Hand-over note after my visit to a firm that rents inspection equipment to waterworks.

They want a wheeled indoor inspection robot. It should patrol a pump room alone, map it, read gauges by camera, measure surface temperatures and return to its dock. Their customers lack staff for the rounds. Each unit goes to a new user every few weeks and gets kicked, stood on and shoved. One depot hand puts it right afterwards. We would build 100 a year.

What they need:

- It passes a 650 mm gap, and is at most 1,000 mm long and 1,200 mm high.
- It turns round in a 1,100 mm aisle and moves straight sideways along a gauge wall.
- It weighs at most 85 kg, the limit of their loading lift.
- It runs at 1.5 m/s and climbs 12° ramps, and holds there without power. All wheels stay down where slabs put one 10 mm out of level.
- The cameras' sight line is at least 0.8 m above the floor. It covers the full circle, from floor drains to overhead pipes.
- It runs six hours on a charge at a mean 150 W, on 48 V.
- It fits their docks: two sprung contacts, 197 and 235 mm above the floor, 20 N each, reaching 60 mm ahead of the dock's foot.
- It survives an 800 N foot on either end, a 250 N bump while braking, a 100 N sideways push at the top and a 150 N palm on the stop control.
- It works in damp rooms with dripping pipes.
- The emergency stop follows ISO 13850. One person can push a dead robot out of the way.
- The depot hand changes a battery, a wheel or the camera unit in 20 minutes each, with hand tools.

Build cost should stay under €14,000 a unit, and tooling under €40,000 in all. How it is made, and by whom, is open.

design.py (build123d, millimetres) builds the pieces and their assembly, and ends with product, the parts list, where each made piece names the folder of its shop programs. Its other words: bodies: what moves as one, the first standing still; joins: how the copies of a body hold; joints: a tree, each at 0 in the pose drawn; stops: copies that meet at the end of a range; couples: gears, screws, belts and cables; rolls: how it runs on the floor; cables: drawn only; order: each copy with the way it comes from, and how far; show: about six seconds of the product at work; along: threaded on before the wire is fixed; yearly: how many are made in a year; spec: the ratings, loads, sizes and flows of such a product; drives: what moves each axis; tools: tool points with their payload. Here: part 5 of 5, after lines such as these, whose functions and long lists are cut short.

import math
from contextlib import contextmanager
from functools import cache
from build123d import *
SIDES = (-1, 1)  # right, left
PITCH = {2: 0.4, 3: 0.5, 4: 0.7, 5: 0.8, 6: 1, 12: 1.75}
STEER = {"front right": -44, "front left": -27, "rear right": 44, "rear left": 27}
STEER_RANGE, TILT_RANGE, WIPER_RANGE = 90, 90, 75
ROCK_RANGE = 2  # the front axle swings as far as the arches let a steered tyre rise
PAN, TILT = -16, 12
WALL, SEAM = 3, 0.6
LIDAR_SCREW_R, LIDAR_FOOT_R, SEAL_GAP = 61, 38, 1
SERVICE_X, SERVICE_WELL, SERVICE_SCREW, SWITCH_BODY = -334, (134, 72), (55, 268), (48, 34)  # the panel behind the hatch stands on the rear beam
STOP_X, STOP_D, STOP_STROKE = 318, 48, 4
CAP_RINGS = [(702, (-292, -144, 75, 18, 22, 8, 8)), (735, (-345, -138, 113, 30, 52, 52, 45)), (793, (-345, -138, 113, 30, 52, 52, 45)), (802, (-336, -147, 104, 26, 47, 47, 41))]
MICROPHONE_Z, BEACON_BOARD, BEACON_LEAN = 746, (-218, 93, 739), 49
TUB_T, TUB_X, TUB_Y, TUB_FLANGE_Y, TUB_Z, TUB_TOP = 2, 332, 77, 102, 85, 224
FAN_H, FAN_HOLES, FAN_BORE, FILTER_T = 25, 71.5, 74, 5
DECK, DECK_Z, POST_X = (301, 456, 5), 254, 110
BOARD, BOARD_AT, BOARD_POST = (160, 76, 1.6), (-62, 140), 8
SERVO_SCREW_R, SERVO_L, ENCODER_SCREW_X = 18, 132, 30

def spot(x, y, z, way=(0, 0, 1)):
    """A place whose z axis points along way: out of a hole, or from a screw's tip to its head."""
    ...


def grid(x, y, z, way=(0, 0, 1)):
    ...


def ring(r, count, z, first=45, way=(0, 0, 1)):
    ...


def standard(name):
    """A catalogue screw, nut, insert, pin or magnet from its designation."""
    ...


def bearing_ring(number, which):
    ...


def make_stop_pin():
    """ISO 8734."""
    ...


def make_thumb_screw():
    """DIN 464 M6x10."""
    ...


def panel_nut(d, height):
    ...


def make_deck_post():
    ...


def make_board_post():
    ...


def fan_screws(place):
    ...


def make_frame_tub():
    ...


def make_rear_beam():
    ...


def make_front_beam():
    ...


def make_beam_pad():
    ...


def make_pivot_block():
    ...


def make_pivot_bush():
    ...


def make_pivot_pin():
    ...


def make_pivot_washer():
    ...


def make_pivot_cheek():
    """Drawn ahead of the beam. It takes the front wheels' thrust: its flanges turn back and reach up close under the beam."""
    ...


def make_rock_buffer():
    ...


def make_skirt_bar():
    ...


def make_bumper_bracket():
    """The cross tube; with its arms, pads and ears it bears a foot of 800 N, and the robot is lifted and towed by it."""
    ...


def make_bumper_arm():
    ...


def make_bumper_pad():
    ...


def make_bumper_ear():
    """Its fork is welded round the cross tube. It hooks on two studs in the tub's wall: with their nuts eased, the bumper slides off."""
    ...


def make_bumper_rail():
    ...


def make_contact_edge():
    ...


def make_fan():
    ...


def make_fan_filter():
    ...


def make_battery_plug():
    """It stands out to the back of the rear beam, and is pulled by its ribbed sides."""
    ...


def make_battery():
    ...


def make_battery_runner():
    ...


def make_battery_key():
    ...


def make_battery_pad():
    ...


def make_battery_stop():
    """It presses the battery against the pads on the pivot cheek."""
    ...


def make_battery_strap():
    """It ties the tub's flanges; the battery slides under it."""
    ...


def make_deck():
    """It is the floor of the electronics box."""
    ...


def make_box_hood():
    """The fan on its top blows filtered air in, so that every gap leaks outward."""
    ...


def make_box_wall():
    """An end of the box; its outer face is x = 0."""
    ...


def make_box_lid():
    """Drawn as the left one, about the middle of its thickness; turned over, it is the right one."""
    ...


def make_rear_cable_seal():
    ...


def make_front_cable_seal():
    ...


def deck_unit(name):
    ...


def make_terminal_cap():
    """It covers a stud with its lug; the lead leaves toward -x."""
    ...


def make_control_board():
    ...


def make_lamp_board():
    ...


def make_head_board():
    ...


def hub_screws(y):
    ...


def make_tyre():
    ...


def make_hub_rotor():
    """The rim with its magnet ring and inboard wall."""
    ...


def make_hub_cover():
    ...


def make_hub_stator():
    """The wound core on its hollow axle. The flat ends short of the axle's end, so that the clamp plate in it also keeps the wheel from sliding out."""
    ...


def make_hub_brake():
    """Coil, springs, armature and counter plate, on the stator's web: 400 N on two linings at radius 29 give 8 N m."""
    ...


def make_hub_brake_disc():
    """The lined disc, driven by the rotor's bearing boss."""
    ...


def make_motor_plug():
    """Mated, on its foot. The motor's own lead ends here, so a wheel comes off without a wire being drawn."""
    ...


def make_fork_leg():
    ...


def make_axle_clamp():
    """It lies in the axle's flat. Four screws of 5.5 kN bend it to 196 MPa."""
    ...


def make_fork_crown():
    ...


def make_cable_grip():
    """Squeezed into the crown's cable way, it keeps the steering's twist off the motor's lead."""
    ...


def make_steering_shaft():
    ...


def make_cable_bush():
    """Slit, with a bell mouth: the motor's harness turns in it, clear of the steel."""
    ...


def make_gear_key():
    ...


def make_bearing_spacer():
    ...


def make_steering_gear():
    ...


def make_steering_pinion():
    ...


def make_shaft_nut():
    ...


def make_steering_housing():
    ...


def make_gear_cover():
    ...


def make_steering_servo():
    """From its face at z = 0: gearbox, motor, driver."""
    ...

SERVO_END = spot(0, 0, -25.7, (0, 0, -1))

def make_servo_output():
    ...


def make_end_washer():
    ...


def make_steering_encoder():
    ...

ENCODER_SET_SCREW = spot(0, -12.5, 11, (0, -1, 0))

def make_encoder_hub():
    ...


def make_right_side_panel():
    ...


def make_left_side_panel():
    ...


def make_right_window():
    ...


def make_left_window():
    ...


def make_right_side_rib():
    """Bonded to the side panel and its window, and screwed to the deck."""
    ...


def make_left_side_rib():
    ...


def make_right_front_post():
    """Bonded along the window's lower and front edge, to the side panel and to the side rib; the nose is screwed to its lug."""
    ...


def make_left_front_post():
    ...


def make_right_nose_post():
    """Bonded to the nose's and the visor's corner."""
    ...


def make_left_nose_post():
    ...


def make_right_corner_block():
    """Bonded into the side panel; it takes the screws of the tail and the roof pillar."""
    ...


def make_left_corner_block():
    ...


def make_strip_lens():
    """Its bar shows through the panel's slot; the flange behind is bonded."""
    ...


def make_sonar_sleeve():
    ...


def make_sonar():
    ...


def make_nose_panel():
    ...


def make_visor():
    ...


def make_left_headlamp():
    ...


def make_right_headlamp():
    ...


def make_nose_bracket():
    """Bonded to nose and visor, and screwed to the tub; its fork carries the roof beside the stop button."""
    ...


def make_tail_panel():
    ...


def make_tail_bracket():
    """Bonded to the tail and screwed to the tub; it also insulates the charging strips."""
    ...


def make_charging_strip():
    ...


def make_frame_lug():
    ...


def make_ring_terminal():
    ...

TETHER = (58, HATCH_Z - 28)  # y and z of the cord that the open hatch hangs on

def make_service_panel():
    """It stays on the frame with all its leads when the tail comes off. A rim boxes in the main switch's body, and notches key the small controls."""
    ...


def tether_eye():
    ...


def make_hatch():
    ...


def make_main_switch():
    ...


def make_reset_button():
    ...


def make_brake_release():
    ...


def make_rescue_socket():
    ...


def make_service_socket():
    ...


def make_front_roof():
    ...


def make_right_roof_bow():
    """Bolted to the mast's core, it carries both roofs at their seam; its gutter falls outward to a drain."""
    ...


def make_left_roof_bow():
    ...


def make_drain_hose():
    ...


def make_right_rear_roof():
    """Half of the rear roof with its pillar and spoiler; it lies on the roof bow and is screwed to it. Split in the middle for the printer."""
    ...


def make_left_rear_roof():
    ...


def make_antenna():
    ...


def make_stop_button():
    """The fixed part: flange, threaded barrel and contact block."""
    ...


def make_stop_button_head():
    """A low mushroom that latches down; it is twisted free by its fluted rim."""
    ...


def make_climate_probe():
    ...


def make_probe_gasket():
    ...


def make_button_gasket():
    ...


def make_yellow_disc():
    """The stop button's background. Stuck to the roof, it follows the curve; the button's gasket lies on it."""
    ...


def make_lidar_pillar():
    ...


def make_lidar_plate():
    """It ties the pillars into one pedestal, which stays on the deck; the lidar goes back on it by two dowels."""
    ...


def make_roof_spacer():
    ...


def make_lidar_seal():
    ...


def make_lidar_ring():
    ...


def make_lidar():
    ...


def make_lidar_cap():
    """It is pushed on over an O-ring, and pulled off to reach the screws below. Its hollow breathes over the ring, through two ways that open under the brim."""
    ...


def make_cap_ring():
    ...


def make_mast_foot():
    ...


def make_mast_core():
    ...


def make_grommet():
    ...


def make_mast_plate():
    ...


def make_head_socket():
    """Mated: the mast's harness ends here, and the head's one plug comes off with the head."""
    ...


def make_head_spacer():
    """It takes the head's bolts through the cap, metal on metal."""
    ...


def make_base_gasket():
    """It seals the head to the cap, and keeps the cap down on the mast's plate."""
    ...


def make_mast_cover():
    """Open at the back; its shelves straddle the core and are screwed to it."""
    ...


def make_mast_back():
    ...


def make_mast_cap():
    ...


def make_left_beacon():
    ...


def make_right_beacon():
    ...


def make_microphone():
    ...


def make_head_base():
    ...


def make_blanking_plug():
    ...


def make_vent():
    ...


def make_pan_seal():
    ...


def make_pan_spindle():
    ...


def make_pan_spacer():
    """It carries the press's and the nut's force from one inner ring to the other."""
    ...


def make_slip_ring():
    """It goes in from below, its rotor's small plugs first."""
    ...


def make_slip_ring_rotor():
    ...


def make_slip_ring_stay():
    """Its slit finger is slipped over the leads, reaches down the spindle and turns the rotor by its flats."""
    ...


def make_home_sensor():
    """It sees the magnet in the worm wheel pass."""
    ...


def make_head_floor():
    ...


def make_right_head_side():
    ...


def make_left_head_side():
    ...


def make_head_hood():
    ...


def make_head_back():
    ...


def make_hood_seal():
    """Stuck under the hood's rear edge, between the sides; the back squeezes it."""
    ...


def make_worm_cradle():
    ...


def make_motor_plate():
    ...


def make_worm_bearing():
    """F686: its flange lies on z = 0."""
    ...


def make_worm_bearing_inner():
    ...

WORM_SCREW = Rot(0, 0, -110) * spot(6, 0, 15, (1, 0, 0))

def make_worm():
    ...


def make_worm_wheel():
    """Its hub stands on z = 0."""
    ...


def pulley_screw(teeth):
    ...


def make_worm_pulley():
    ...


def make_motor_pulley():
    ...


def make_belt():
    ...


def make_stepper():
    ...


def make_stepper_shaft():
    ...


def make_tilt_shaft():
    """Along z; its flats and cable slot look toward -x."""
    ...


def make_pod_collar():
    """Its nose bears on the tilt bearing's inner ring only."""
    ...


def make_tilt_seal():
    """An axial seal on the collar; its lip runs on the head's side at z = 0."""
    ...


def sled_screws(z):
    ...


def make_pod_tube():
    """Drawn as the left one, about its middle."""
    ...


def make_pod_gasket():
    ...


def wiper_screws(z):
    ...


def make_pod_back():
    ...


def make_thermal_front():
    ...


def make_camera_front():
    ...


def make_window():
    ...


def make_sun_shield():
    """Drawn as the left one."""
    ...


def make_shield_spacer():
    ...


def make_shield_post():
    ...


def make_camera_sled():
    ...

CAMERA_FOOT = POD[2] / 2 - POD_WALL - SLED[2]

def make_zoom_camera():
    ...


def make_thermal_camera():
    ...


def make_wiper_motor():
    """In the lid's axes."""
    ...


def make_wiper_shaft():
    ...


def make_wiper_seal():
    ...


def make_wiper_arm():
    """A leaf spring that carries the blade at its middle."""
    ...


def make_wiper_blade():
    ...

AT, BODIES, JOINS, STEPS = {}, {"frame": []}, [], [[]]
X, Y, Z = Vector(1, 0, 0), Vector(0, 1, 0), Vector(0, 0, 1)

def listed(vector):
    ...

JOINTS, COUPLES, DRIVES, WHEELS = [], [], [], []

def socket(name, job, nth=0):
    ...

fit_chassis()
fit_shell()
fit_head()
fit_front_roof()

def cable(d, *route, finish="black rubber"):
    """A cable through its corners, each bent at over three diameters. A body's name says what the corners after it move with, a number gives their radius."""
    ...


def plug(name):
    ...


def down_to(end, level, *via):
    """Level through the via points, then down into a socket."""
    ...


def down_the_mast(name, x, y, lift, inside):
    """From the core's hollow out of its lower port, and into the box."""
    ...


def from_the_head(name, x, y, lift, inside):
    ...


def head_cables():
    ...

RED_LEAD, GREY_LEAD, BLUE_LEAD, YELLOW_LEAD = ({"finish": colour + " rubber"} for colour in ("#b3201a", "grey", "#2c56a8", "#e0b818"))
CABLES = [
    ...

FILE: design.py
    cable(3, (CAP_RINGS[1][1][1] - 14, 0, MICROPHONE_Z), (-176, -4, MICROPHONE_Z), (-202, -4, MICROPHONE_Z), *down_the_mast("microphone", -202, -6, 4, -61), *down_to(socket("Audio unit", "microphone"), 300)),
    cable(5, *from_the_head("head", -2, 5.5, -3, -138), *down_to(plug("head"), 296)),
    cable(4, *from_the_head("head motors", 4, 0, 5, -144), *down_to(socket("Safety relay", "head"), 375), **RED_LEAD),
    cable(5, *from_the_head("zoom", -6, 0, -2, -143), *down_to(socket("Router", "zoom"), 306), **BLUE_LEAD),
    cable(5, *from_the_head("thermal", -2, -5.5, -2, -144), *down_to(socket("Router", "thermal"), 308), **BLUE_LEAD),
    *head_cables(),
    cable(1.5, tether_eye() + X * 3, *((x, TETHER[0], z) for x, z in ((-357, TETHER[1]), (-357, 360), (-343, 360), (-343, TETHER[1]))), (SERVICE_X + WALL, *TETHER))]


def copies(name, piece):
    return [place * piece for place in AT[name]]


if __name__ == "__main__":
    assembly = Compound(children=[
        *copies("Frame tub", make_frame_tub()),  # Frame tub
        *copies("Clinch nut M6", standard("CLINCH M6")),  # Clinch nut M6
        *copies("Stud M6x15", standard("STUD M6x15")),  # Stud M6x15
        *copies("Frame lug", make_frame_lug()),  # Frame lug
        *copies("Lock nut M6", standard("ISO7040 M6")),  # Lock nut M6
        *copies("Nut M4", standard("ISO4032 M4")),  # Nut M4
        *copies("Pivot cheek", make_pivot_cheek()),  # Pivot cheek
        *copies("Button screw M6x10", standard("ISO7380 M6x10")),  # Button screw M6x10
        *copies("Skirt bar", make_skirt_bar()),  # Skirt bar
        *copies("Clinch nut M4", standard("CLINCH M4")),  # Clinch nut M4
        *copies("Fan", make_fan()),  # Fan
        *copies("Fan filter", make_fan_filter()),  # Fan filter
        *copies("Button screw M4x16", standard("ISO7380 M4x16")),  # Button screw M4x16
        *copies("Battery runner", make_battery_runner()),  # Battery runner
        *copies("Battery key", make_battery_key()),  # Battery key
        *copies("Battery pad", make_battery_pad()),  # Battery pad
        *copies("Rock buffer", make_rock_buffer()),  # Rock buffer
        *copies("Front beam", make_front_beam()),  # Front beam
        *copies("Pivot block", make_pivot_block()),  # Pivot block
        *copies("Thread lock screw M6x12", standard("ISO7380 M6x12")),  # Thread lock screw M6x12
        *copies("Pivot bush", make_pivot_bush()),  # Pivot bush
        *copies("Steering housing", make_steering_housing()),  # Steering housing
        *copies("Dowel 4x12", standard("ISO2338 4x12")),  # Dowel 4x12
        *copies("Steering bearing inner", bearing_ring("6005", "inner")),  # Steering bearing inner
        *copies("Steering bearing outer", bearing_ring("6005", "outer")),  # Steering bearing outer
        *copies("Steering shaft", make_steering_shaft()),  # Steering shaft
        *copies("Gear key", make_gear_key()),  # Gear key
        *copies("Bearing spacer", make_bearing_spacer()),  # Bearing spacer
        *copies("Steering gear", make_steering_gear()),  # Steering gear
        *copies("Shaft nut", make_shaft_nut()),  # Shaft nut
        *copies("Dowel 8x22", make_stop_pin()),  # Dowel 8x22
        *copies("Gear cover", make_gear_cover()),  # Gear cover
        *copies("Steering servo", make_steering_servo()),  # Steering servo
        *copies("Steering servo output", make_servo_output()),  # Steering servo output
        *copies("Countersunk screw M4x12", standard("ISO10642 M4x12")),  # Countersunk screw M4x12
        *copies("Steering pinion", make_steering_pinion()),  # Steering pinion
        *copies("End washer", make_end_washer()),  # End washer
        *copies("Thread lock screw M3x8", standard("ISO7380 M3x8")),  # Thread lock screw M3x8
        *copies("Steering encoder", make_steering_encoder()),  # Steering encoder
        *copies("Steering encoder hub", make_encoder_hub()),  # Steering encoder hub
        *copies("Set screw M3x4", standard("ISO4026 M3x4")),  # Set screw M3x4
        *copies("Button screw M3x8", standard("ISO7380 M3x8")),  # Button screw M3x8
        *copies("Cable bush", make_cable_bush()),  # Cable bush
        *copies("Cap screw M6x80", standard("ISO4762 M6x80")),  # Cap screw M6x80
        *copies("Fork leg", make_fork_leg()),  # Fork leg
        *copies("Fork crown", make_fork_crown()),  # Fork crown
        *copies("Cable grip", make_cable_grip()),  # Cable grip
        *copies("Cap screw M6x25", standard("ISO4762 M6x25")),  # Cap screw M6x25
        *copies("Cap screw M5x20", standard("ISO4762 M5x20")),  # Cap screw M5x20
        *copies("Hub motor stator", make_hub_stator()),  # Hub motor stator
        *copies("Hub motor rotor", make_hub_rotor()),  # Hub motor rotor
        *copies("Hub motor cover", make_hub_cover()),  # Hub motor cover
        *copies("Tyre", make_tyre()),  # Tyre
        *copies("Hub brake", make_hub_brake()),  # Hub brake
        *copies("Hub brake disc", make_hub_brake_disc()),  # Hub brake disc
        *copies("Hub bearing inner", bearing_ring("6003", "inner")),  # Hub bearing inner
        *copies("Hub bearing outer", bearing_ring("6003", "outer")),  # Hub bearing outer
        *copies("Button screw M4x10", standard("ISO7380 M4x10")),  # Button screw M4x10
        *copies("Axle clamp", make_axle_clamp()),  # Axle clamp
        *copies("Motor plug", make_motor_plug()),  # Motor plug
        *copies("Cap screw M6x16", standard("ISO4762 M6x16")),  # Cap screw M6x16
        *copies("Pivot pin", make_pivot_pin()),  # Pivot pin
        *copies("Pivot washer", make_pivot_washer()),  # Pivot washer
        *copies("Lock nut M12", standard("ISO7040 M12")),  # Lock nut M12
        *copies("Beam pad", make_beam_pad()),  # Beam pad
        *copies("Rear beam", make_rear_beam()),  # Rear beam
        *copies("Mast foot", make_mast_foot()),  # Mast foot
        *copies("Mast core", make_mast_core()),  # Mast core
        *copies("Mast plate", make_mast_plate()),  # Mast plate
        *copies("Grommet", make_grommet()),  # Grommet
        *copies("Cap screw M6x35", standard("ISO4762 M6x35")),  # Cap screw M6x35
        *copies("Battery strap", make_battery_strap()),  # Battery strap
        *copies("Deck post", make_deck_post()),  # Deck post
        *copies("Deck", make_deck()),  # Deck
        *copies("Computer", deck_unit("Computer")),  # Computer
        *copies("Button screw M4x8", standard("ISO7380 M4x8")),  # Button screw M4x8
        *copies("Wheel driver", deck_unit("Wheel driver")),  # Wheel driver
        *copies("Router", deck_unit("Router")),  # Router
        *copies("Safety relay", deck_unit("Safety relay")),  # Safety relay
        *copies("Converter", deck_unit("Converter")),  # Converter
        *copies("Contactor", deck_unit("Contactor")),  # Contactor
        *copies("Precharge unit", deck_unit("Precharge unit")),  # Precharge unit
        *copies("Inertial sensor", deck_unit("Inertial sensor")),  # Inertial sensor
        *copies("Fuse box", deck_unit("Fuse box")),  # Fuse box
        *copies("Audio unit", deck_unit("Audio unit")),  # Audio unit
        *copies("Terminal cap", make_terminal_cap()),  # Terminal cap
        *copies("Speaker", deck_unit("Speaker")),  # Speaker
        *copies("Board post", make_board_post()),  # Board post
        *copies("Control board", make_control_board()),  # Control board
        *copies("Button screw M3x6", standard("ISO7380 M3x6")),  # Button screw M3x6
        *copies("Lidar pillar", make_lidar_pillar()),  # Lidar pillar
        *copies("Box hood", make_box_hood()),  # Box hood

        *copies("Box wall", make_box_wall()),  # Box wall
        *copies("Rivet 3x2", standard("RIVET 3x2")),  # Rivet 3x2
        *copies("Rear cable seal", make_rear_cable_seal()),  # Rear cable seal
        *copies("Front cable seal", make_front_cable_seal()),  # Front cable seal
        *copies("Box lid", make_box_lid()),  # Box lid
        *copies("Cap screw M5x16", standard("ISO4762 M5x16")),  # Cap screw M5x16
        *copies("Lidar plate", make_lidar_plate()),  # Lidar plate
        *copies("Countersunk screw M5x20", standard("ISO10642 M5x20")),  # Countersunk screw M5x20
        *copies("Right roof bow", make_right_roof_bow()),  # Right roof bow
        *copies("Left roof bow", make_left_roof_bow()),  # Left roof bow
        *copies("Drain hose", make_drain_hose()),  # Drain hose
        *copies("Cap screw M5x90", standard("ISO4762 M5x90")),  # Cap screw M5x90
        *copies("Lock nut M5", standard("ISO7040 M5")),  # Lock nut M5
        *copies("Tail plug", make_motor_plug()),  # Tail plug
        *copies("Right side panel", make_right_side_panel()),  # Right side panel
        *copies("Red strip lens", make_strip_lens()),  # Red strip lens
        *copies("Lamp board", make_lamp_board()),  # Lamp board
        *copies("Tapping screw 2.2x6.5", standard("TAPPING 2.2x6.5")),  # Tapping screw 2.2x6.5
        *copies("Blue strip lens", make_strip_lens()),  # Blue strip lens
        *copies("Right corner block", make_right_corner_block()),  # Right corner block
        *copies("Insert M4x6", standard("INSERT M4x6")),  # Insert M4x6
        *copies("Right side rib", make_right_side_rib()),  # Right side rib
        *copies("Right window", make_right_window()),  # Right window
        *copies("Right front post", make_right_front_post()),  # Right front post
        *copies("Black screw M4x10", standard("ISO7380 M4x10")),  # Black screw M4x10
        *copies("Left side panel", make_left_side_panel()),  # Left side panel
        *copies("Left corner block", make_left_corner_block()),  # Left corner block
        *copies("Left side rib", make_left_side_rib()),  # Left side rib
        *copies("Left window", make_left_window()),  # Left window
        *copies("Left front post", make_left_front_post()),  # Left front post
        *copies("Nose bracket", make_nose_bracket()),  # Nose bracket
        *copies("Insert M6x8", standard("INSERT M6x8")),  # Insert M6x8
        *copies("Nose panel", make_nose_panel()),  # Nose panel
        *copies("Visor", make_visor()),  # Visor
        *copies("Right headlamp", make_right_headlamp()),  # Right headlamp
        *copies("Left headlamp", make_left_headlamp()),  # Left headlamp
        *copies("Right nose post", make_right_nose_post()),  # Right nose post
        *copies("Left nose post", make_left_nose_post()),  # Left nose post
        *copies("Sonar sleeve", make_sonar_sleeve()),  # Sonar sleeve
        *copies("Ultrasonic sensor", make_sonar()),  # Ultrasonic sensor
        *copies("Battery", make_battery()),  # Battery
        *copies("Battery stop", make_battery_stop()),  # Battery stop
        *copies("Thumb screw M6x10", make_thumb_screw()),  # Thumb screw M6x10
        *copies("Battery plug", make_battery_plug()),  # Battery plug
        *copies("Tail panel", make_tail_panel()),  # Tail panel
        *copies("Tail bracket", make_tail_bracket()),  # Tail bracket
        *copies("Charging strip", make_charging_strip()),  # Charging strip
        *copies("Stud M4x25", standard("STUD M4x25")),  # Stud M4x25
        *copies("Washer M4", standard("ISO7089 M4")),  # Washer M4
        *copies("Ring terminal", make_ring_terminal()),  # Ring terminal
        *copies("Service panel", make_service_panel()),  # Service panel
        *copies("Magnet 6x2", standard("MAGNET 6x2")),  # Magnet 6x2
        *copies("Main switch", make_main_switch()),  # Main switch
        *copies("Panel nut M22", panel_nut(22, 4)),  # Panel nut M22
        *copies("Service socket", make_service_socket()),  # Service socket
        *copies("Reset button", make_reset_button()),  # Reset button
        *copies("Brake release", make_brake_release()),  # Brake release
        *copies("Rescue socket", make_rescue_socket()),  # Rescue socket
        *copies("Panel nut M16", panel_nut(16, 4)),  # Panel nut M16
        *copies("Hatch", make_hatch()),  # Hatch
        *copies("Bumper bracket", make_bumper_bracket()),  # Bumper bracket
        *copies("Bumper ear", make_bumper_ear()),  # Bumper ear
        *copies("Bumper arm", make_bumper_arm()),  # Bumper arm
        *copies("Bumper pad", make_bumper_pad()),  # Bumper pad
        *copies("Bumper rail", make_bumper_rail()),  # Bumper rail
        *copies("Contact edge", make_contact_edge()),  # Contact edge
        *copies("Washer M6", standard("ISO7089 M6")),  # Washer M6
        *copies("Right rear roof", make_right_rear_roof()),  # Right rear roof
        *copies("Left rear roof", make_left_rear_roof()),  # Left rear roof
        *copies("Antenna", make_antenna()),  # Antenna
        *copies("Thin nut M6", standard("ISO4035 M6")),  # Thin nut M6
        *copies("Mast cover", make_mast_cover()),  # Mast cover
        *copies("Insert M3x4", standard("INSERT M3x4")),  # Insert M3x4
        *copies("Mast back", make_mast_back()),  # Mast back
        *copies("Black screw M3x8", standard("ISO7380 M3x8")),  # Black screw M3x8
        *copies("Mast cap", make_mast_cap()),  # Mast cap
        *copies("Right beacon", make_right_beacon()),  # Right beacon
        *copies("Left beacon", make_left_beacon()),  # Left beacon
        *copies("Microphone", make_microphone()),  # Microphone
        *copies("Head socket", make_head_socket()),  # Head socket
        *copies("Head spacer", make_head_spacer()),  # Head spacer
        *copies("Base gasket", make_base_gasket()),  # Base gasket
        *copies("Head base", make_head_base()),  # Head base
        *copies("Vent", make_vent()),  # Vent
        *copies("Pan spindle", make_pan_spindle()),  # Pan spindle
        *copies("Cap screw M4x12", standard("ISO4762 M4x12")),  # Cap screw M4x12
        *copies("Pan seal", make_pan_seal()),  # Pan seal
        *copies("Head floor", make_head_floor()),  # Head floor
        *copies("Pan bearing inner", bearing_ring("6805", "inner")),  # Pan bearing inner
        *copies("Pan bearing outer", bearing_ring("6805", "outer")),  # Pan bearing outer
        *copies("Pan spacer", make_pan_spacer()),  # Pan spacer
        *copies("Home sensor", make_home_sensor()),  # Home sensor
        *copies("Worm cradle", make_worm_cradle()),  # Worm cradle
        *copies("Worm bearing inner", make_worm_bearing_inner()),  # Worm bearing inner
        *copies("Worm bearing outer", make_worm_bearing()),  # Worm bearing outer
        *copies("Worm", make_worm()),  # Worm
        *copies("Worm shaft", standard("ISO2338 6x70")),  # Worm shaft
        *copies("Motor plate", make_motor_plate()),  # Motor plate
        *copies("Stepper", make_stepper()),  # Stepper
        *copies("Stepper shaft", make_stepper_shaft()),  # Stepper shaft
        *copies("Worm pulley", make_worm_pulley()),  # Worm pulley
        *copies("Motor pulley", make_motor_pulley()),  # Motor pulley
        *copies("Belt", make_belt()),  # Belt
        *copies("Thread lock screw M4x8", standard("ISO7380 M4x8")),  # Thread lock screw M4x8
        *copies("Worm wheel", make_worm_wheel()),  # Worm wheel
        *copies("Magnet 4x2", standard("MAGNET 4x2")),  # Magnet 4x2
        *copies("Set screw M4x6", standard("ISO4026 M4x6")),  # Set screw M4x6
        *copies("Blanking plug", make_blanking_plug()),  # Blanking plug
        *copies("Slip ring", make_slip_ring()),  # Slip ring
        *copies("Slip ring rotor", make_slip_ring_rotor()),  # Slip ring rotor
        *copies("Slip ring stay", make_slip_ring_stay()),  # Slip ring stay
        *copies("Right head side", make_right_head_side()),  # Right head side
        *copies("Tilt bearing inner", bearing_ring("6803", "inner")),  # Tilt bearing inner
        *copies("Tilt bearing outer", bearing_ring("6803", "outer")),  # Tilt bearing outer
        *copies("Tilt shaft", make_tilt_shaft()),  # Tilt shaft
        *copies("Left head side", make_left_head_side()),  # Left head side
        *copies("Head board", make_head_board()),  # Head board
        *copies("Countersunk screw M3x12", standard("ISO10642 M3x12")),  # Countersunk screw M3x12
        *copies("Cap screw M3x6", standard("ISO4762 M3x6")),  # Cap screw M3x6
        *copies("Head hood", make_head_hood()),  # Head hood
        *copies("Hood seal", make_hood_seal()),  # Hood seal
        *copies("Thread lock screw M3x6", standard("ISO7380 M3x6")),  # Thread lock screw M3x6
        *copies("Head back", make_head_back()),  # Head back
        *copies("Pod collar", make_pod_collar()),  # Pod collar
        *copies("Tilt seal", make_tilt_seal()),  # Tilt seal
        *copies("Pod tube", make_pod_tube()),  # Pod tube
        *copies("Thin nut M16", standard("ISO4035 M16x1")),  # Thin nut M16
        *copies("Camera sled", make_camera_sled()),  # Camera sled
        *copies("Zoom camera", make_zoom_camera()),  # Zoom camera
        *copies("Countersunk screw M3x30", standard("ISO10642 M3x30")),  # Countersunk screw M3x30
        *copies("Pod gasket", make_pod_gasket()),  # Pod gasket
        *copies("Camera front", make_camera_front()),  # Camera front
        *copies("Glass window", make_window()),  # Glass window
        *copies("Wiper seal", make_wiper_seal()),  # Wiper seal
        *copies("Wiper motor", make_wiper_motor()),  # Wiper motor
        *copies("Wiper shaft", make_wiper_shaft()),  # Wiper shaft
        *copies("Cap screw M2x6", standard("ISO4762 M2x6")),  # Cap screw M2x6
        *copies("Thin nut M3", standard("ISO4035 M3")),  # Thin nut M3
        *copies("Wiper arm", make_wiper_arm()),  # Wiper arm
        *copies("Wiper blade", make_wiper_blade()),  # Wiper blade
        *copies("Pod back", make_pod_back()),  # Pod back
        *copies("Shield spacer", make_shield_spacer()),  # Shield spacer
        *copies("Shield post", make_shield_post()),  # Shield post
        *copies("Sun shield", make_sun_shield()),  # Sun shield
        *copies("Button screw M3x12", standard("ISO7380 M3x12")),  # Button screw M3x12
        *copies("Thermal camera", make_thermal_camera()),  # Thermal camera
        *copies("Thermal front", make_thermal_front()),  # Thermal front
        *copies("Germanium window", make_window()),  # Germanium window
        *copies("Washer M5", standard("ISO7089 M5")),  # Washer M5
        *copies("Hexagon screw M5x30", standard("ISO4017 M5x30")),  # Hexagon screw M5x30
        *copies("Front roof", make_front_roof()),  # Front roof
        *copies("Yellow disc", make_yellow_disc()),  # Yellow disc
        *copies("Button gasket", make_button_gasket()),  # Button gasket
        *copies("Stop button", make_stop_button()),  # Stop button
        *copies("Stop button head", make_stop_button_head()),  # Stop button head
        *copies("Probe gasket", make_probe_gasket()),  # Probe gasket
        *copies("Climate probe", make_climate_probe()),  # Climate probe
        *copies("Roof spacer", make_roof_spacer()),  # Roof spacer
        *copies("Lidar ring", make_lidar_ring()),  # Lidar ring
        *copies("Lidar", make_lidar()),  # Lidar
        *copies("Dowel 4x16", standard("ISO2338 4x16")),  # Dowel 4x16
        *copies("Lidar seal", make_lidar_seal()),  # Lidar seal
        *copies("Lidar cap", make_lidar_cap()),  # Lidar cap
        *copies("Cap ring", make_cap_ring()),  # Cap ring
    ])


def made(folder, material, finish, **words):
    return {"folder": folder, "material": material, "finish": finish, **words}


def bought(name, finish, grams, **words):
    return {"bought": name, "finish": finish, "grams": grams, **words}


def holes(d, depth, places, pitch=None):
    return [{"male": False, "d": d, "pitch": pitch or PITCH[d], "from": listed(p.position), "to": listed((p * Pos(0, 0, -depth)).position)} for p in places]


def stud(d, z0, z1, pitch=None):
    return [{"male": True, "d": d, "pitch": pitch or PITCH[d], "from": [0, 0, z0], "to": [0, 0, z1]}]


GREY, DARK, MAST, WHITE, BLACK = "#686a6d paint", "#3a3b40 paint", "#27282c paint", "#eceded paint", "#1f2022 paint"
GLOSS, NYLON, RED, BLUE = "#0b0c0f plastic", "#242426 plastic", "#ff3b2e plastic", "#2f6bff plastic"
HUB_MOTOR = "servo hub motor 200 mm, 48 V 180 W, 7 N m, with 4096 ppr encoder, spring-applied brake of 8 N m and solid tyre"
SERVO = "brushless servo gear motor 42 mm, 48 V 100 W, planetary 25:1, 6.8 N m at its output, with encoder and CAN driver"
ENCODER = "hollow-shaft absolute encoder, bore 17, 14 bit"
HYBRID_PLUG = "sealed in-line hybrid plug, 3 x 15 A and 10 signal ways, with its holder"
STEPPER = "NEMA 17 closed-loop stepper motor 24 V 0.16 N m with absolute encoder, home input and CAN driver"
SLIP_RING = "flanged capsule slip ring 12.5 mm, 24 ways of 2 A, with two Ethernet links"
WIPER_MOTOR = "gear motor 24 V 1 W, 298:1, with encoder, park switch and suppressor"
STOP_BUTTON = "low mushroom emergency stop button 22 mm, lit, latching, twist to release, 2 NC, 24 V"
BRIGHT = {"finish": "stainless steel"}
STRAIGHT = {corner + " steer": -angle for corner, angle in STEER.items()}

product = {
    "name": "Wheeled indoor inspection robot with four-wheel steering",
    "yearly": 100,
    "pieces": {
        "Frame tub": made("frame_tub", "mild steel S235", BLACK),
        "Clinch nut M6": {"bought": "CLINCH M6"},
        "Stud M6x15": {"bought": "STUD M6x15"},
        "Frame lug": bought("angled crimp lug M6 for 16 mm2", "zinc steel", 8, material="copper"),
        "Lock nut M6": {"bought": "ISO7040 M6"},
        "Nut M4": {"bought": "ISO4032 M4"},
        "Pivot cheek": made("pivot_cheek", "mild steel S235", BLACK),
        "Button screw M6x10": {"bought": "ISO7380 M6x10"},
        "Skirt bar": made("skirt_bar", "mild steel S235", BLACK),
        "Clinch nut M4": {"bought": "CLINCH M4"},
        "Fan": bought("fan 80 x 25, 24 V 2 W", "black plastic", 85, threads=holes(4, FAN_H, fan_screws(Pos(0, 0, FAN_H)))),
        "Fan filter": bought("filter guard 80 with snap-on cover and washable mat", "black plastic", 20),
        "Button screw M4x16": {"bought": "ISO7380 M4x16"},
        "Battery runner": made("battery_runner", "ABS", "black plastic"),
        "Battery key": made("battery_key", "ABS", "black plastic"),
        "Battery pad": made("battery_pad", "foam", "black rubber"),
        "Rock buffer": bought("stop buffer 20 x 12.5, polyurethane 95 Shore A, with M6 stud", "black rubber", 9, material="TPU", threads=stud(6, 0, -8)),
        "Front beam": made("front_beam", "mild steel S235", BLACK),
        "Pivot block": made("pivot_block", "aluminium 6061-T6", "aluminium"),
        "Thread lock screw M6x12": {"bought": "ISO7380 M6x12"},
        "Pivot bush": made("pivot_bush", "phosphor bronze", "bronze"),
        "Steering housing": made("steering_housing", "aluminium 6061-T6", "aluminium"),
        "Dowel 4x12": {"bought": "ISO2338 4x12"},
        "Steering bearing inner": {"bought": "BEARING 6005"},
        "Steering bearing outer": {"bought": "BEARING 6005"},
        "Steering shaft": made("steering_shaft", "steel C45", "steel"),
        "Gear key": bought("parallel key DIN 6885 A 4x4x12", "steel", 1, material="steel C45"),
        "Bearing spacer": made("bearing_spacer", "steel C45", "steel"),
        "Steering gear": made("steering_gear", "steel C45", "steel"),
        "Shaft nut": bought("bearing lock nut KM4 M20x1", "steel", 19, threads=holes(20, 6, [spot(0, 0, 6)], 1)),
        "Dowel 8x22": bought("hardened dowel pin ISO 8734 8 m6 x 22", "steel", 9, material="bearing steel 100Cr6"),
        "Gear cover": made("gear_cover", "aluminium 6061-T6", "aluminium"),
        "Steering servo": bought(SERVO, "black plastic", 850, threads=holes(4, 9, ring(SERVO_SCREW_R, 4, 0, way=-Z))),
        "Steering servo output": bought(SERVO, "steel", 14, threads=holes(3, 9, [SERVO_END])),
        "Countersunk screw M4x12": {"bought": "ISO10642 M4x12"},
        "Steering pinion": made("steering_pinion", "steel C45", "steel"),
        "End washer": bought("washer 3.2 x 12 x 1", "zinc steel", 0.8),
        "Thread lock screw M3x8": {"bought": "ISO7380 M3x8"},
        "Steering encoder": bought(ENCODER, "black plastic", 30),
        "Steering encoder hub": bought(ENCODER, "aluminium", 8, threads=holes(3, 4, [ENCODER_SET_SCREW])),
        "Set screw M3x4": {"bought": "ISO4026 M3x4"},
        "Button screw M3x8": {"bought": "ISO7380 M3x8", **BRIGHT},
        "Cable bush": bought("slit cable bush for a 12 mm bore", "black plastic", 1, material="PA6"),
        "Cap screw M6x80": {"bought": "ISO4762 M6x80"},
        "Fork leg": made("fork_leg", "aluminium 6061-T6", "#2b2c30 paint"),
        "Fork crown": made("fork_crown", "aluminium 6061-T6", "#2b2c30 paint"),
        "Cable grip": bought("slit cable grip insert 11 x 11 for a 6 mm cable", "black rubber", 1, material="rubber EPDM"),
        "Cap screw M6x25": {"bought": "ISO4762 M6x25"},
        "Cap screw M5x20": {"bought": "ISO4762 M5x20"},
        "Hub motor stator": bought(HUB_MOTOR, "copper", 1350),
        "Hub motor rotor": bought(HUB_MOTOR, "#26272a paint", 900, threads=holes(4, 10, hub_screws(-22))),
        "Hub motor cover": bought(HUB_MOTOR, "#26272a paint", 170),
        "Tyre": bought(HUB_MOTOR, "#1c1c1d rubber", 750, material="rubber"),
        "Hub brake": bought(HUB_MOTOR, "steel", 435),
        "Hub brake disc": bought(HUB_MOTOR, "steel", 30),
        "Hub bearing inner": bought(HUB_MOTOR, "steel", 12),
        "Hub bearing outer": bought(HUB_MOTOR, "steel", 27),
        "Button screw M4x10": {"bought": "ISO7380 M4x10", **BRIGHT},
        "Axle clamp": made("axle_clamp", "structural steel S355", "zinc steel"),
        "Motor plug": bought(HYBRID_PLUG, "black plastic", 30),
        "Cap screw M6x16": {"bought": "ISO4762 M6x16"},
        "Pivot pin": made("pivot_pin", "steel C45", "blackened steel"),
        "Pivot washer": made("pivot_washer", "steel C45", "blackened steel"),
        "Lock nut M12": {"bought": "ISO7040 M12"},
        "Beam pad": made("beam_pad", "aluminium 6061-T6", "aluminium"),
        "Rear beam": made("rear_beam", "mild steel S235", BLACK),
        "Mast foot": made("mast_foot", "aluminium 6061-T6", "aluminium"),
        "Mast core": made("mast_core", "aluminium 6063-T6", "aluminium"),
        "Mast plate": made("mast_plate", "aluminium 6061-T6", "aluminium"),
        "Grommet": bought("open grommet for a 24 mm hole in a 3 mm wall", "black rubber", 2, material="rubber EPDM"),
        "Cap screw M6x35": {"bought": "ISO4762 M6x35"},
        "Battery strap": made("battery_strap", "mild steel S235", BLACK),
        "Deck post": bought("hexagon spacer M6 x 30, male-female", "zinc steel", 18, threads=stud(6, 0, -8) + holes(6, 15, [spot(0, 0, DECK_Z - TUB_TOP)])),
        "Deck": made("deck", "aluminium 6061-T6", "aluminium"),
        "Computer": bought("fanless computer 24 V 30 W with CAN, USB 3, Ethernet and a watchdog output", "#3a3d44 paint", 950),
        "Button screw M4x8": {"bought": "ISO7380 M4x8"},
        "Wheel driver": bought("two-channel hub motor driver 48 V, 15 A and 30 A peak a channel, with CAN, brake outputs, inputs for torque-off, quick stop, both directions' inhibit and brake release, and two fused 10 A outlets", "black plastic", 420),
        "Router": bought("wireless router with five Ethernet ports, one with passive PoE, 24 V 5 W", "#39506e paint", 240),
        "Safety relay": bought("configurable two-channel safety relay for stop button and contact edges, with reset input, contactor monitoring, three instant outputs and four delayed 6 A contacts, 24 V 3 W", "#e0b818 plastic", 170),
        "Converter": bought("DC-DC converter 48 V to 24 V 8 A with input fuse", "aluminium", 220),
        "Contactor": bought("DC contactor 48 V 100 A with mirror contact, coil 24 V 3 W with diode", "black plastic", 190),
        "Precharge unit": bought("precharge unit 48 V, 33 ohm, with relay and delayed coil output 24 V", "aluminium", 60),
        "Inertial sensor": bought("inertial sensor, CAN, 24 V 0.3 W", "#c23a28 paint", 25),
        "Fuse box": bought("covered fuse box 58 V 100 A with two plus bars, a minus bar and blade fuses of 2 x 50 A, 7.5 A and 3 x 3 A", "black plastic", 260),
        "Audio unit": bought("USB audio interface 5 V with microphone input and class D amplifier, 3 W into 4 ohm", "black plastic", 30),
        "Terminal cap": bought("insulating cap for an M5 stud", "#b3201a rubber", 2, material="rubber EPDM"),
        "Speaker": bought("speaker 4 ohm 5 W in its box", "black plastic", 90),
        "Board post": bought("hexagon spacer M3 x 8, male-female", "brass", 1, threads=stud(3, 0, -4.5) + holes(3, 6.5, [spot(0, 0, BOARD_POST)])),
        "Control board": made("control_board", "FR4", "green plastic"),
        "Button screw M3x6": {"bought": "ISO7380 M3x6"},
        "Lidar pillar": made("lidar_pillar", "aluminium 6061-T6", "aluminium"),
        "Box hood": made("box_hood", "aluminium 5052-H32", "aluminium"),
        "Box wall": made("box_wall", "aluminium 5052-H32", "aluminium"),
        "Rivet 3x2": {"bought": "RIVET 3x2"},
        "Rear cable seal": made("rear_cable_seal", "foam", "black rubber"),
        "Front cable seal": made("front_cable_seal", "foam", "black rubber"),
        "Box lid": made("box_lid", "aluminium 5052-H32", "aluminium"),
        "Cap screw M5x16": {"bought": "ISO4762 M5x16"},
        "Lidar plate": made("lidar_plate", "aluminium 6061-T6", "aluminium"),
        "Countersunk screw M5x20": {"bought": "ISO10642 M5x20"},
        "Right roof bow": made("right_roof_bow", "PA12", NYLON),
        "Left roof bow": made("left_roof_bow", "PA12", NYLON),
        "Drain hose": bought("rubber hose 7 x 10, cut to length", "black rubber", 11, material="rubber EPDM"),
        "Cap screw M5x90": {"bought": "ISO4762 M5x90"},
        "Lock nut M5": {"bought": "ISO7040 M5"},
        "Tail plug": bought(HYBRID_PLUG, "black plastic", 30),
        "Right side panel": made("right_side_panel", "ABS", GREY),
        "Red strip lens": made("strip_lens", "resin", RED),
        "Lamp board": made("lamp_board", "FR4", "white plastic"),
        "Tapping screw 2.2x6.5": {"bought": "TAPPING 2.2x6.5"},
        "Blue strip lens": made("strip_lens", "resin", BLUE),
        "Right corner block": made("right_corner_block", "PA12", NYLON),
        "Insert M4x6": {"bought": "INSERT M4x6"},
        "Right side rib": made("right_side_rib", "PA12", NYLON),
        "Right window": made("right_window", "PC", GLOSS),
        "Right front post": made("right_front_post", "PA12", NYLON),
        "Black screw M4x10": {"bought": "ISO7380 M4x10", "finish": "blackened steel"},
        "Left side panel": made("left_side_panel", "ABS", GREY),
        "Left corner block": made("left_corner_block", "PA12", NYLON),
        "Left side rib": made("left_side_rib", "PA12", NYLON),
        "Left window": made("left_window", "PC", GLOSS),
        "Left front post": made("left_front_post", "PA12", NYLON),
        "Nose bracket": made("nose_bracket", "PA12", NYLON),
        "Insert M6x8": {"bought": "INSERT M6x8"},
        "Nose panel": made("nose_panel", "ABS", GREY),
        "Visor": made("visor", "PC", GLOSS),
        "Right headlamp": made("right_headlamp", "resin", "#fffdf4 plastic"),
        "Left headlamp": made("left_headlamp", "resin", "#fffdf4 plastic"),
        "Right nose post": made("right_nose_post", "PA12", NYLON),
        "Left nose post": made("left_nose_post", "PA12", NYLON),
        "Sonar sleeve": bought("rubber sleeve for a 22 mm hole", "#4a4b4e rubber", 4, material="rubber EPDM"),
        "Ultrasonic sensor": bought("ultrasonic range sensor 40 kHz, 24 V 0.3 W", "#c9cacc paint", 14),
        "Battery": bought("LiFePO4 battery 48 V 24 Ah, 60 A and 100 A peak, with protection board, thermistor, CAN gauge, 100 A fuse and one keyed socket, its charge poles behind a blocking diode", "#1d1e20 paint", 11000),
        "Battery stop": made("battery_stop", "mild steel S235", BLACK),
        "Thumb screw M6x10": bought("knurled thumb screw DIN 464 M6x10 with locking patch", "zinc steel", 28, threads=stud(6, 0, -10)),
        "Battery plug": bought("keyed touch-proof battery plug, 2 x 120 A, 2 x 20 A and 3 signal ways", "#8d9094 plastic", 120),
        "Tail panel": made("tail_panel", "ABS", GREY),
        "Tail bracket": made("tail_bracket", "PA12", NYLON),
        "Charging strip": made("charging_strip", "brass C260", "chrome"),
        "Stud M4x25": {"bought": "STUD M4x25"},
        "Washer M4": {"bought": "ISO7089 M4"},
        "Ring terminal": bought("crimp ring terminal M4 for 2.5 mm2", "zinc steel", 1, material="copper"),
        "Service panel": made("service_panel", "PA12", NYLON),
        "Magnet 6x2": {"bought": "MAGNET 6x2"},
        "Main switch": bought("rotary main switch 48 V DC 100 A, 22 mm", "#b8231c plastic", 110, threads=stud(22, -WALL, 8, 1)),
        "Panel nut M22": bought("panel nut M22x1", "black plastic", 2, threads=holes(22, 4, [spot(0, 0, 4)], 1)),
        "Service socket": bought("RJ45 panel socket, 22 mm", "black plastic", 18, threads=stud(22, -WALL, 9, 1)),
        "Reset button": bought("push button 16 mm, 1 NO, 24 V", "#2c56a8 plastic", 14, threads=stud(16, -WALL, 8, 1)),
        "Brake release": bought("selector switch 16 mm, 1-0-2, two poles, 60 V DC 3 A", "black plastic", 18, threads=stud(16, -WALL, 8, 1)),
        "Rescue socket": bought("keyed two-pole panel inlet 16 mm, 60 V 5 A", "black plastic", 12, threads=stud(16, -WALL, 8, 1)),
        "Panel nut M16": bought("panel nut M16x1", "black plastic", 1, threads=holes(16, 4, [spot(0, 0, 4)], 1)),
        "Hatch": made("hatch", "resin", GREY),
        "Bumper bracket": made("bumper_bracket", "structural steel S355", BLACK),
        "Bumper ear": made("bumper_ear", "structural steel S355", BLACK),
        "Bumper arm": made("bumper_arm", "structural steel S355", BLACK),
        "Bumper pad": made("bumper_pad", "structural steel S355", BLACK),
        "Bumper rail": made("bumper_rail", "aluminium 6061-T6", BLACK),
        "Contact edge": bought("safety contact edge 25 x 24, EPDM, 24 V, with 8.2 kohm end resistor", "#1e1e1f rubber", 190, material="rubber EPDM"),
        "Washer M6": {"bought": "ISO7089 M6"},
        "Right rear roof": made("right_rear_roof", "resin", DARK),
        "Left rear roof": made("left_rear_roof", "resin", DARK),
        "Antenna": bought("whip antenna 2.4 and 5 GHz with M6 bulkhead stud", "black plastic", 20, threads=stud(6, 0, -24)),
        "Thin nut M6": {"bought": "ISO4035 M6"},
        "Mast cover": made("mast_cover", "resin", MAST),
        "Insert M3x4": {"bought": "INSERT M3x4"},
        "Mast back": made("mast_back", "resin", MAST),
        "Black screw M3x8": {"bought": "ISO7380 M3x8", "finish": "blackened steel"},
        "Mast cap": made("mast_cap", "resin", MAST),
        "Right beacon": made("right_beacon", "resin", BLUE),
        "Left beacon": made("left_beacon", "resin", RED),
        "Microphone": bought("panel microphone 14 mm", "stainless steel", 6),
        "Head socket": bought("flanged hybrid socket and plug 22 mm, 8 ways of 4 A and two Ethernet links", "black plastic", 25),
        "Head spacer": bought("spacer 5.3 x 12 x 4", "aluminium", 1),
        "Base gasket": made("base_gasket", "foam", "black rubber"),
        "Head base": made("head_base", "aluminium 6061-T6", WHITE),
        "Vent": bought("push-in membrane vent for a 5 mm hole", "black rubber", 0.3, material="silicone"),
        "Pan spindle": made("pan_spindle", "aluminium 6061-T6", "aluminium"),
        "Cap screw M4x12": {"bought": "ISO4762 M4x12"},
        "Pan seal": bought("shaft seal G 48x56x4", "black rubber", 3, material="rubber NBR"),
        "Head floor": made("head_floor", "aluminium 6061-T6", WHITE),
        "Pan bearing inner": {"bought": "BEARING 6805"},
        "Pan bearing outer": {"bought": "BEARING 6805"},
        "Pan spacer": made("pan_spacer", "steel C45", "steel"),
        "Home sensor": bought("Hall sensor 24 V 0.1 W with flange", "black plastic", 3),
        "Worm cradle": made("worm_cradle", "aluminium 6061-T6", "aluminium"),
        "Worm bearing inner": bought("flanged ball bearing F686 6x13x5", "steel", 1),
        "Worm bearing outer": bought("flanged ball bearing F686 6x13x5", "steel", 2),
        "Worm": bought("ground worm, module 1, one start, right hand, bore 6", "steel", 26, material="steel C45", threads=holes(3, 3, [WORM_SCREW])),
        "Worm shaft": {"bought": "ISO2338 6x70"},
        "Motor plate": made("motor_plate", "aluminium 5052-H32", "aluminium"),
        "Stepper": bought(STEPPER, "black plastic", 190, threads=holes(3, 6, grid(15.5, 15.5, 0))),
        "Stepper shaft": bought(STEPPER, "steel", 5),
        "Worm pulley": bought("GT2 pulley, 40 teeth, bore 6", "aluminium", 15, threads=holes(3, 5, [pulley_screw(40)])),
        "Motor pulley": bought("GT2 pulley, 20 teeth, bore 5", "aluminium", 4, threads=holes(3, 3.5, [pulley_screw(20)])),
        "Belt": bought("toothed belt GT2 152 x 6", "black rubber", 2, material="rubber"),
        "Thread lock screw M4x8": {"bought": "ISO7380 M4x8"},
        "Worm wheel": bought("bronze worm wheel, module 1, 50 teeth, bore 20", "bronze", 150, material="phosphor bronze", threads=holes(4, 5.5, [spot(-15.5, 0, 5.5, -X)])),
        "Magnet 4x2": {"bought": "MAGNET 4x2"},
        "Set screw M4x6": {"bought": "ISO4026 M4x6"},
        "Blanking plug": bought("blanking plug for an 8.5 mm hole", "black rubber", 0.5, material="rubber EPDM"),
        "Slip ring": bought(SLIP_RING, "black plastic", 8),
        "Slip ring rotor": bought(SLIP_RING, "black plastic", 2),
        "Slip ring stay": made("slip_ring_stay", "PA12", NYLON),
        "Right head side": made("right_head_side", "aluminium 6061-T6", WHITE),
        "Tilt bearing inner": {"bought": "BEARING 6803"},
        "Tilt bearing outer": {"bought": "BEARING 6803"},
        "Tilt shaft": made("tilt_shaft", "steel C45", "steel"),
        "Left head side": made("left_head_side", "aluminium 6061-T6", WHITE),
        "Head board": made("head_board", "FR4", "green plastic"),
        "Countersunk screw M3x12": {"bought": "ISO10642 M3x12", **BRIGHT},
        "Cap screw M3x6": {"bought": "ISO4762 M3x6"},
        "Head hood": made("head_hood", "aluminium 5052-H32", WHITE),
        "Hood seal": bought("self-adhesive foam strip 3 x 3", "black rubber", 0.3, material="foam"),
        "Thread lock screw M3x6": {"bought": "ISO7380 M3x6", **BRIGHT},
        "Head back": made("head_back", "aluminium 5052-H32", WHITE),
        "Pod collar": made("pod_collar", "aluminium 6061-T6", "aluminium"),
        "Tilt seal": bought("axial shaft seal RB 28x43x4", "black rubber", 4, material="rubber NBR"),
        "Pod tube": made("pod_tube", "aluminium 6063-T6", WHITE),
        "Thin nut M16": {"bought": "ISO4035 M16x1"},
        "Camera sled": made("camera_sled", "PA12", NYLON),
        "Zoom camera": bought("30x zoom camera block 12 V 5 W", "black plastic", 290, threads=holes(3, 9, sled_screws(-CAMERA_FOOT))),
        "Countersunk screw M3x30": {"bought": "ISO10642 M3x30", **BRIGHT},
        "Pod gasket": made("pod_gasket", "silicone", "grey rubber"),
        "Camera front": made("camera_front", "aluminium 6061-T6", WHITE),
        "Glass window": bought("coated glass window 52 x 3", "#15171c plastic", 16, material="glass"),
        "Wiper seal": bought("shaft seal 3x7x3", "black rubber", 0.2, material="rubber NBR"),
        "Wiper motor": bought(WIPER_MOTOR, "steel", 14, threads=holes(2, 5, wiper_screws(0))),
        "Wiper shaft": bought(WIPER_MOTOR, "steel", 1, threads=stud(3, 4, 13.5)),
        "Cap screw M2x6": {"bought": "ISO4762 M2x6"},
        "Thin nut M3": {"bought": "ISO4035 M3"},
        "Wiper arm": made("wiper_arm", "stainless spring steel 301", "stainless steel", flexible=True),
        "Wiper blade": bought("wiper rubber with a steel spine, 60 long", "black rubber", 2, material="rubber EPDM"),
        "Pod back": made("pod_back", "aluminium 5052-H32", WHITE),
        "Shield spacer": bought("spacer 3.2 x 7 x 3", "aluminium", 0.3),
        "Shield post": bought("spacer 3.2 x 7 x 7", "aluminium", 0.6),
        "Sun shield": made("sun_shield", "aluminium 5052-H32", WHITE),
        "Button screw M3x12": {"bought": "ISO7380 M3x12", **BRIGHT},
        "Thermal camera": bought("thermal camera core 640 x 512 with lens, 12 V 3 W", "black plastic", 190, threads=holes(3, 9, sled_screws(-CAMERA_FOOT))),
        "Thermal front": made("thermal_front", "aluminium 6061-T6", WHITE),
        "Germanium window": bought("coated germanium window 52 x 3", "#a9adb8 paint", 34, material="glass"),
        "Washer M5": {"bought": "ISO7089 M5", **BRIGHT},
        "Hexagon screw M5x30": {"bought": "ISO4017 M5x30", **BRIGHT},
        "Front roof": made("front_roof", "ABS", DARK),
        "Yellow disc": bought("self-adhesive yellow disc 60 x 1 for a 22 mm emergency stop button", "#f2c200 plastic", 3),
        "Button gasket": made("button_gasket", "foam", "black rubber"),
        "Stop button": bought(STOP_BUTTON, "black plastic", 35, threads=stud(22, 0, -16, 1)),
        "Stop button head": bought(STOP_BUTTON, "#e8323c plastic", 10),
        "Probe gasket": made("probe_gasket", "foam", "black rubber"),
        "Climate probe": bought("temperature and humidity sensor 24 V 0.2 W", "stainless steel", 25, threads=stud(6, 0, -10)),
        "Roof spacer": bought("spacer 5.3 x 8 x 4", "aluminium", 0.3),
        "Lidar ring": made("lidar_ring", "aluminium 6061-T6", DARK),
        "Lidar": bought("16-beam lidar scanner 24 V 10 W", GLOSS, 870, threads=holes(4, 9, ring(LIDAR_FOOT_R, 3, 0, 0, -Z))),
        "Dowel 4x16": {"bought": "ISO2338 4x16"},
        "Lidar seal": bought("self-adhesive foam ring 140 x 131 x 1.6", "black rubber", 1, material="foam"),
        "Lidar cap": made("lidar_cap", "resin", DARK),
        "Cap ring": {"bought": "ORING 103x2"},
    },
    "bodies": BODIES,
    "joins": JOINS,
    "joints": JOINTS,
    "stops": [*({"joint": "axle swing", "at": -s * ROCK_RANGE, "between": ["Front beam-1", f"Rock buffer-{k}"]} for k, s in enumerate(SIDES, 1)),
              *({"joint": "stop button", "at": at, "between": ["Stop button head-1", "Stop button-1"]} for at in (0, STOP_STROKE))],
    "couples": COUPLES,
    "drives": DRIVES,
    "rolls": {"along": [1, 0, 0], "wheels": WHEELS},  # with the steering straight; it also turns on the spot and runs sideways
    "tools": [{"on": "Glass window-1", "at": listed((AT["Glass window"][0] * Pos(0, 0, 3)).position), "payload_kg": 0}],  # it carries nothing but its own cameras
    "cables": CABLES,
    "order": STEPS[0],
    "show": [
        {"move": {**STRAIGHT, "pan": -PAN, "tilt": -TILT}, "seconds": 1},
        {"light": True, "seconds": 0.3},
        {"move": {"roll": 500}, "seconds": 1.5},
        {"move": {"pan": 100, "tilt": 45}, "seconds": 1.2},
        {"move": {"wiper": WIPER_RANGE}, "seconds": 0.4},
        {"move": {"pan": -100, "tilt": -48, "wiper": 0}, "seconds": 1.6},
        {"move": {**{joint: 0 for joint in STRAIGHT}, "pan": 0, "tilt": 0, "roll": 0}, "seconds": 1.2},
    ],
    "spec": {"grams": 65000, "volts": 48, "watts": 150, "run_hours": 6, "loads": [
        {"on": "Stop button head-1", "newtons": 150, "way": [0, 0, -1]},  # a palm
        {"on": "Contact edge-1", "newtons": 250, "way": [-1, 0, 0]},  # a bump while it brakes
        {"on": "Bumper rail-1", "newtons": 800, "way": [0, 0, -1]},  # a foot
        {"on": "Head hood-1", "newtons": 100, "way": [0, 1, 0]}]},  # a push on the head
}
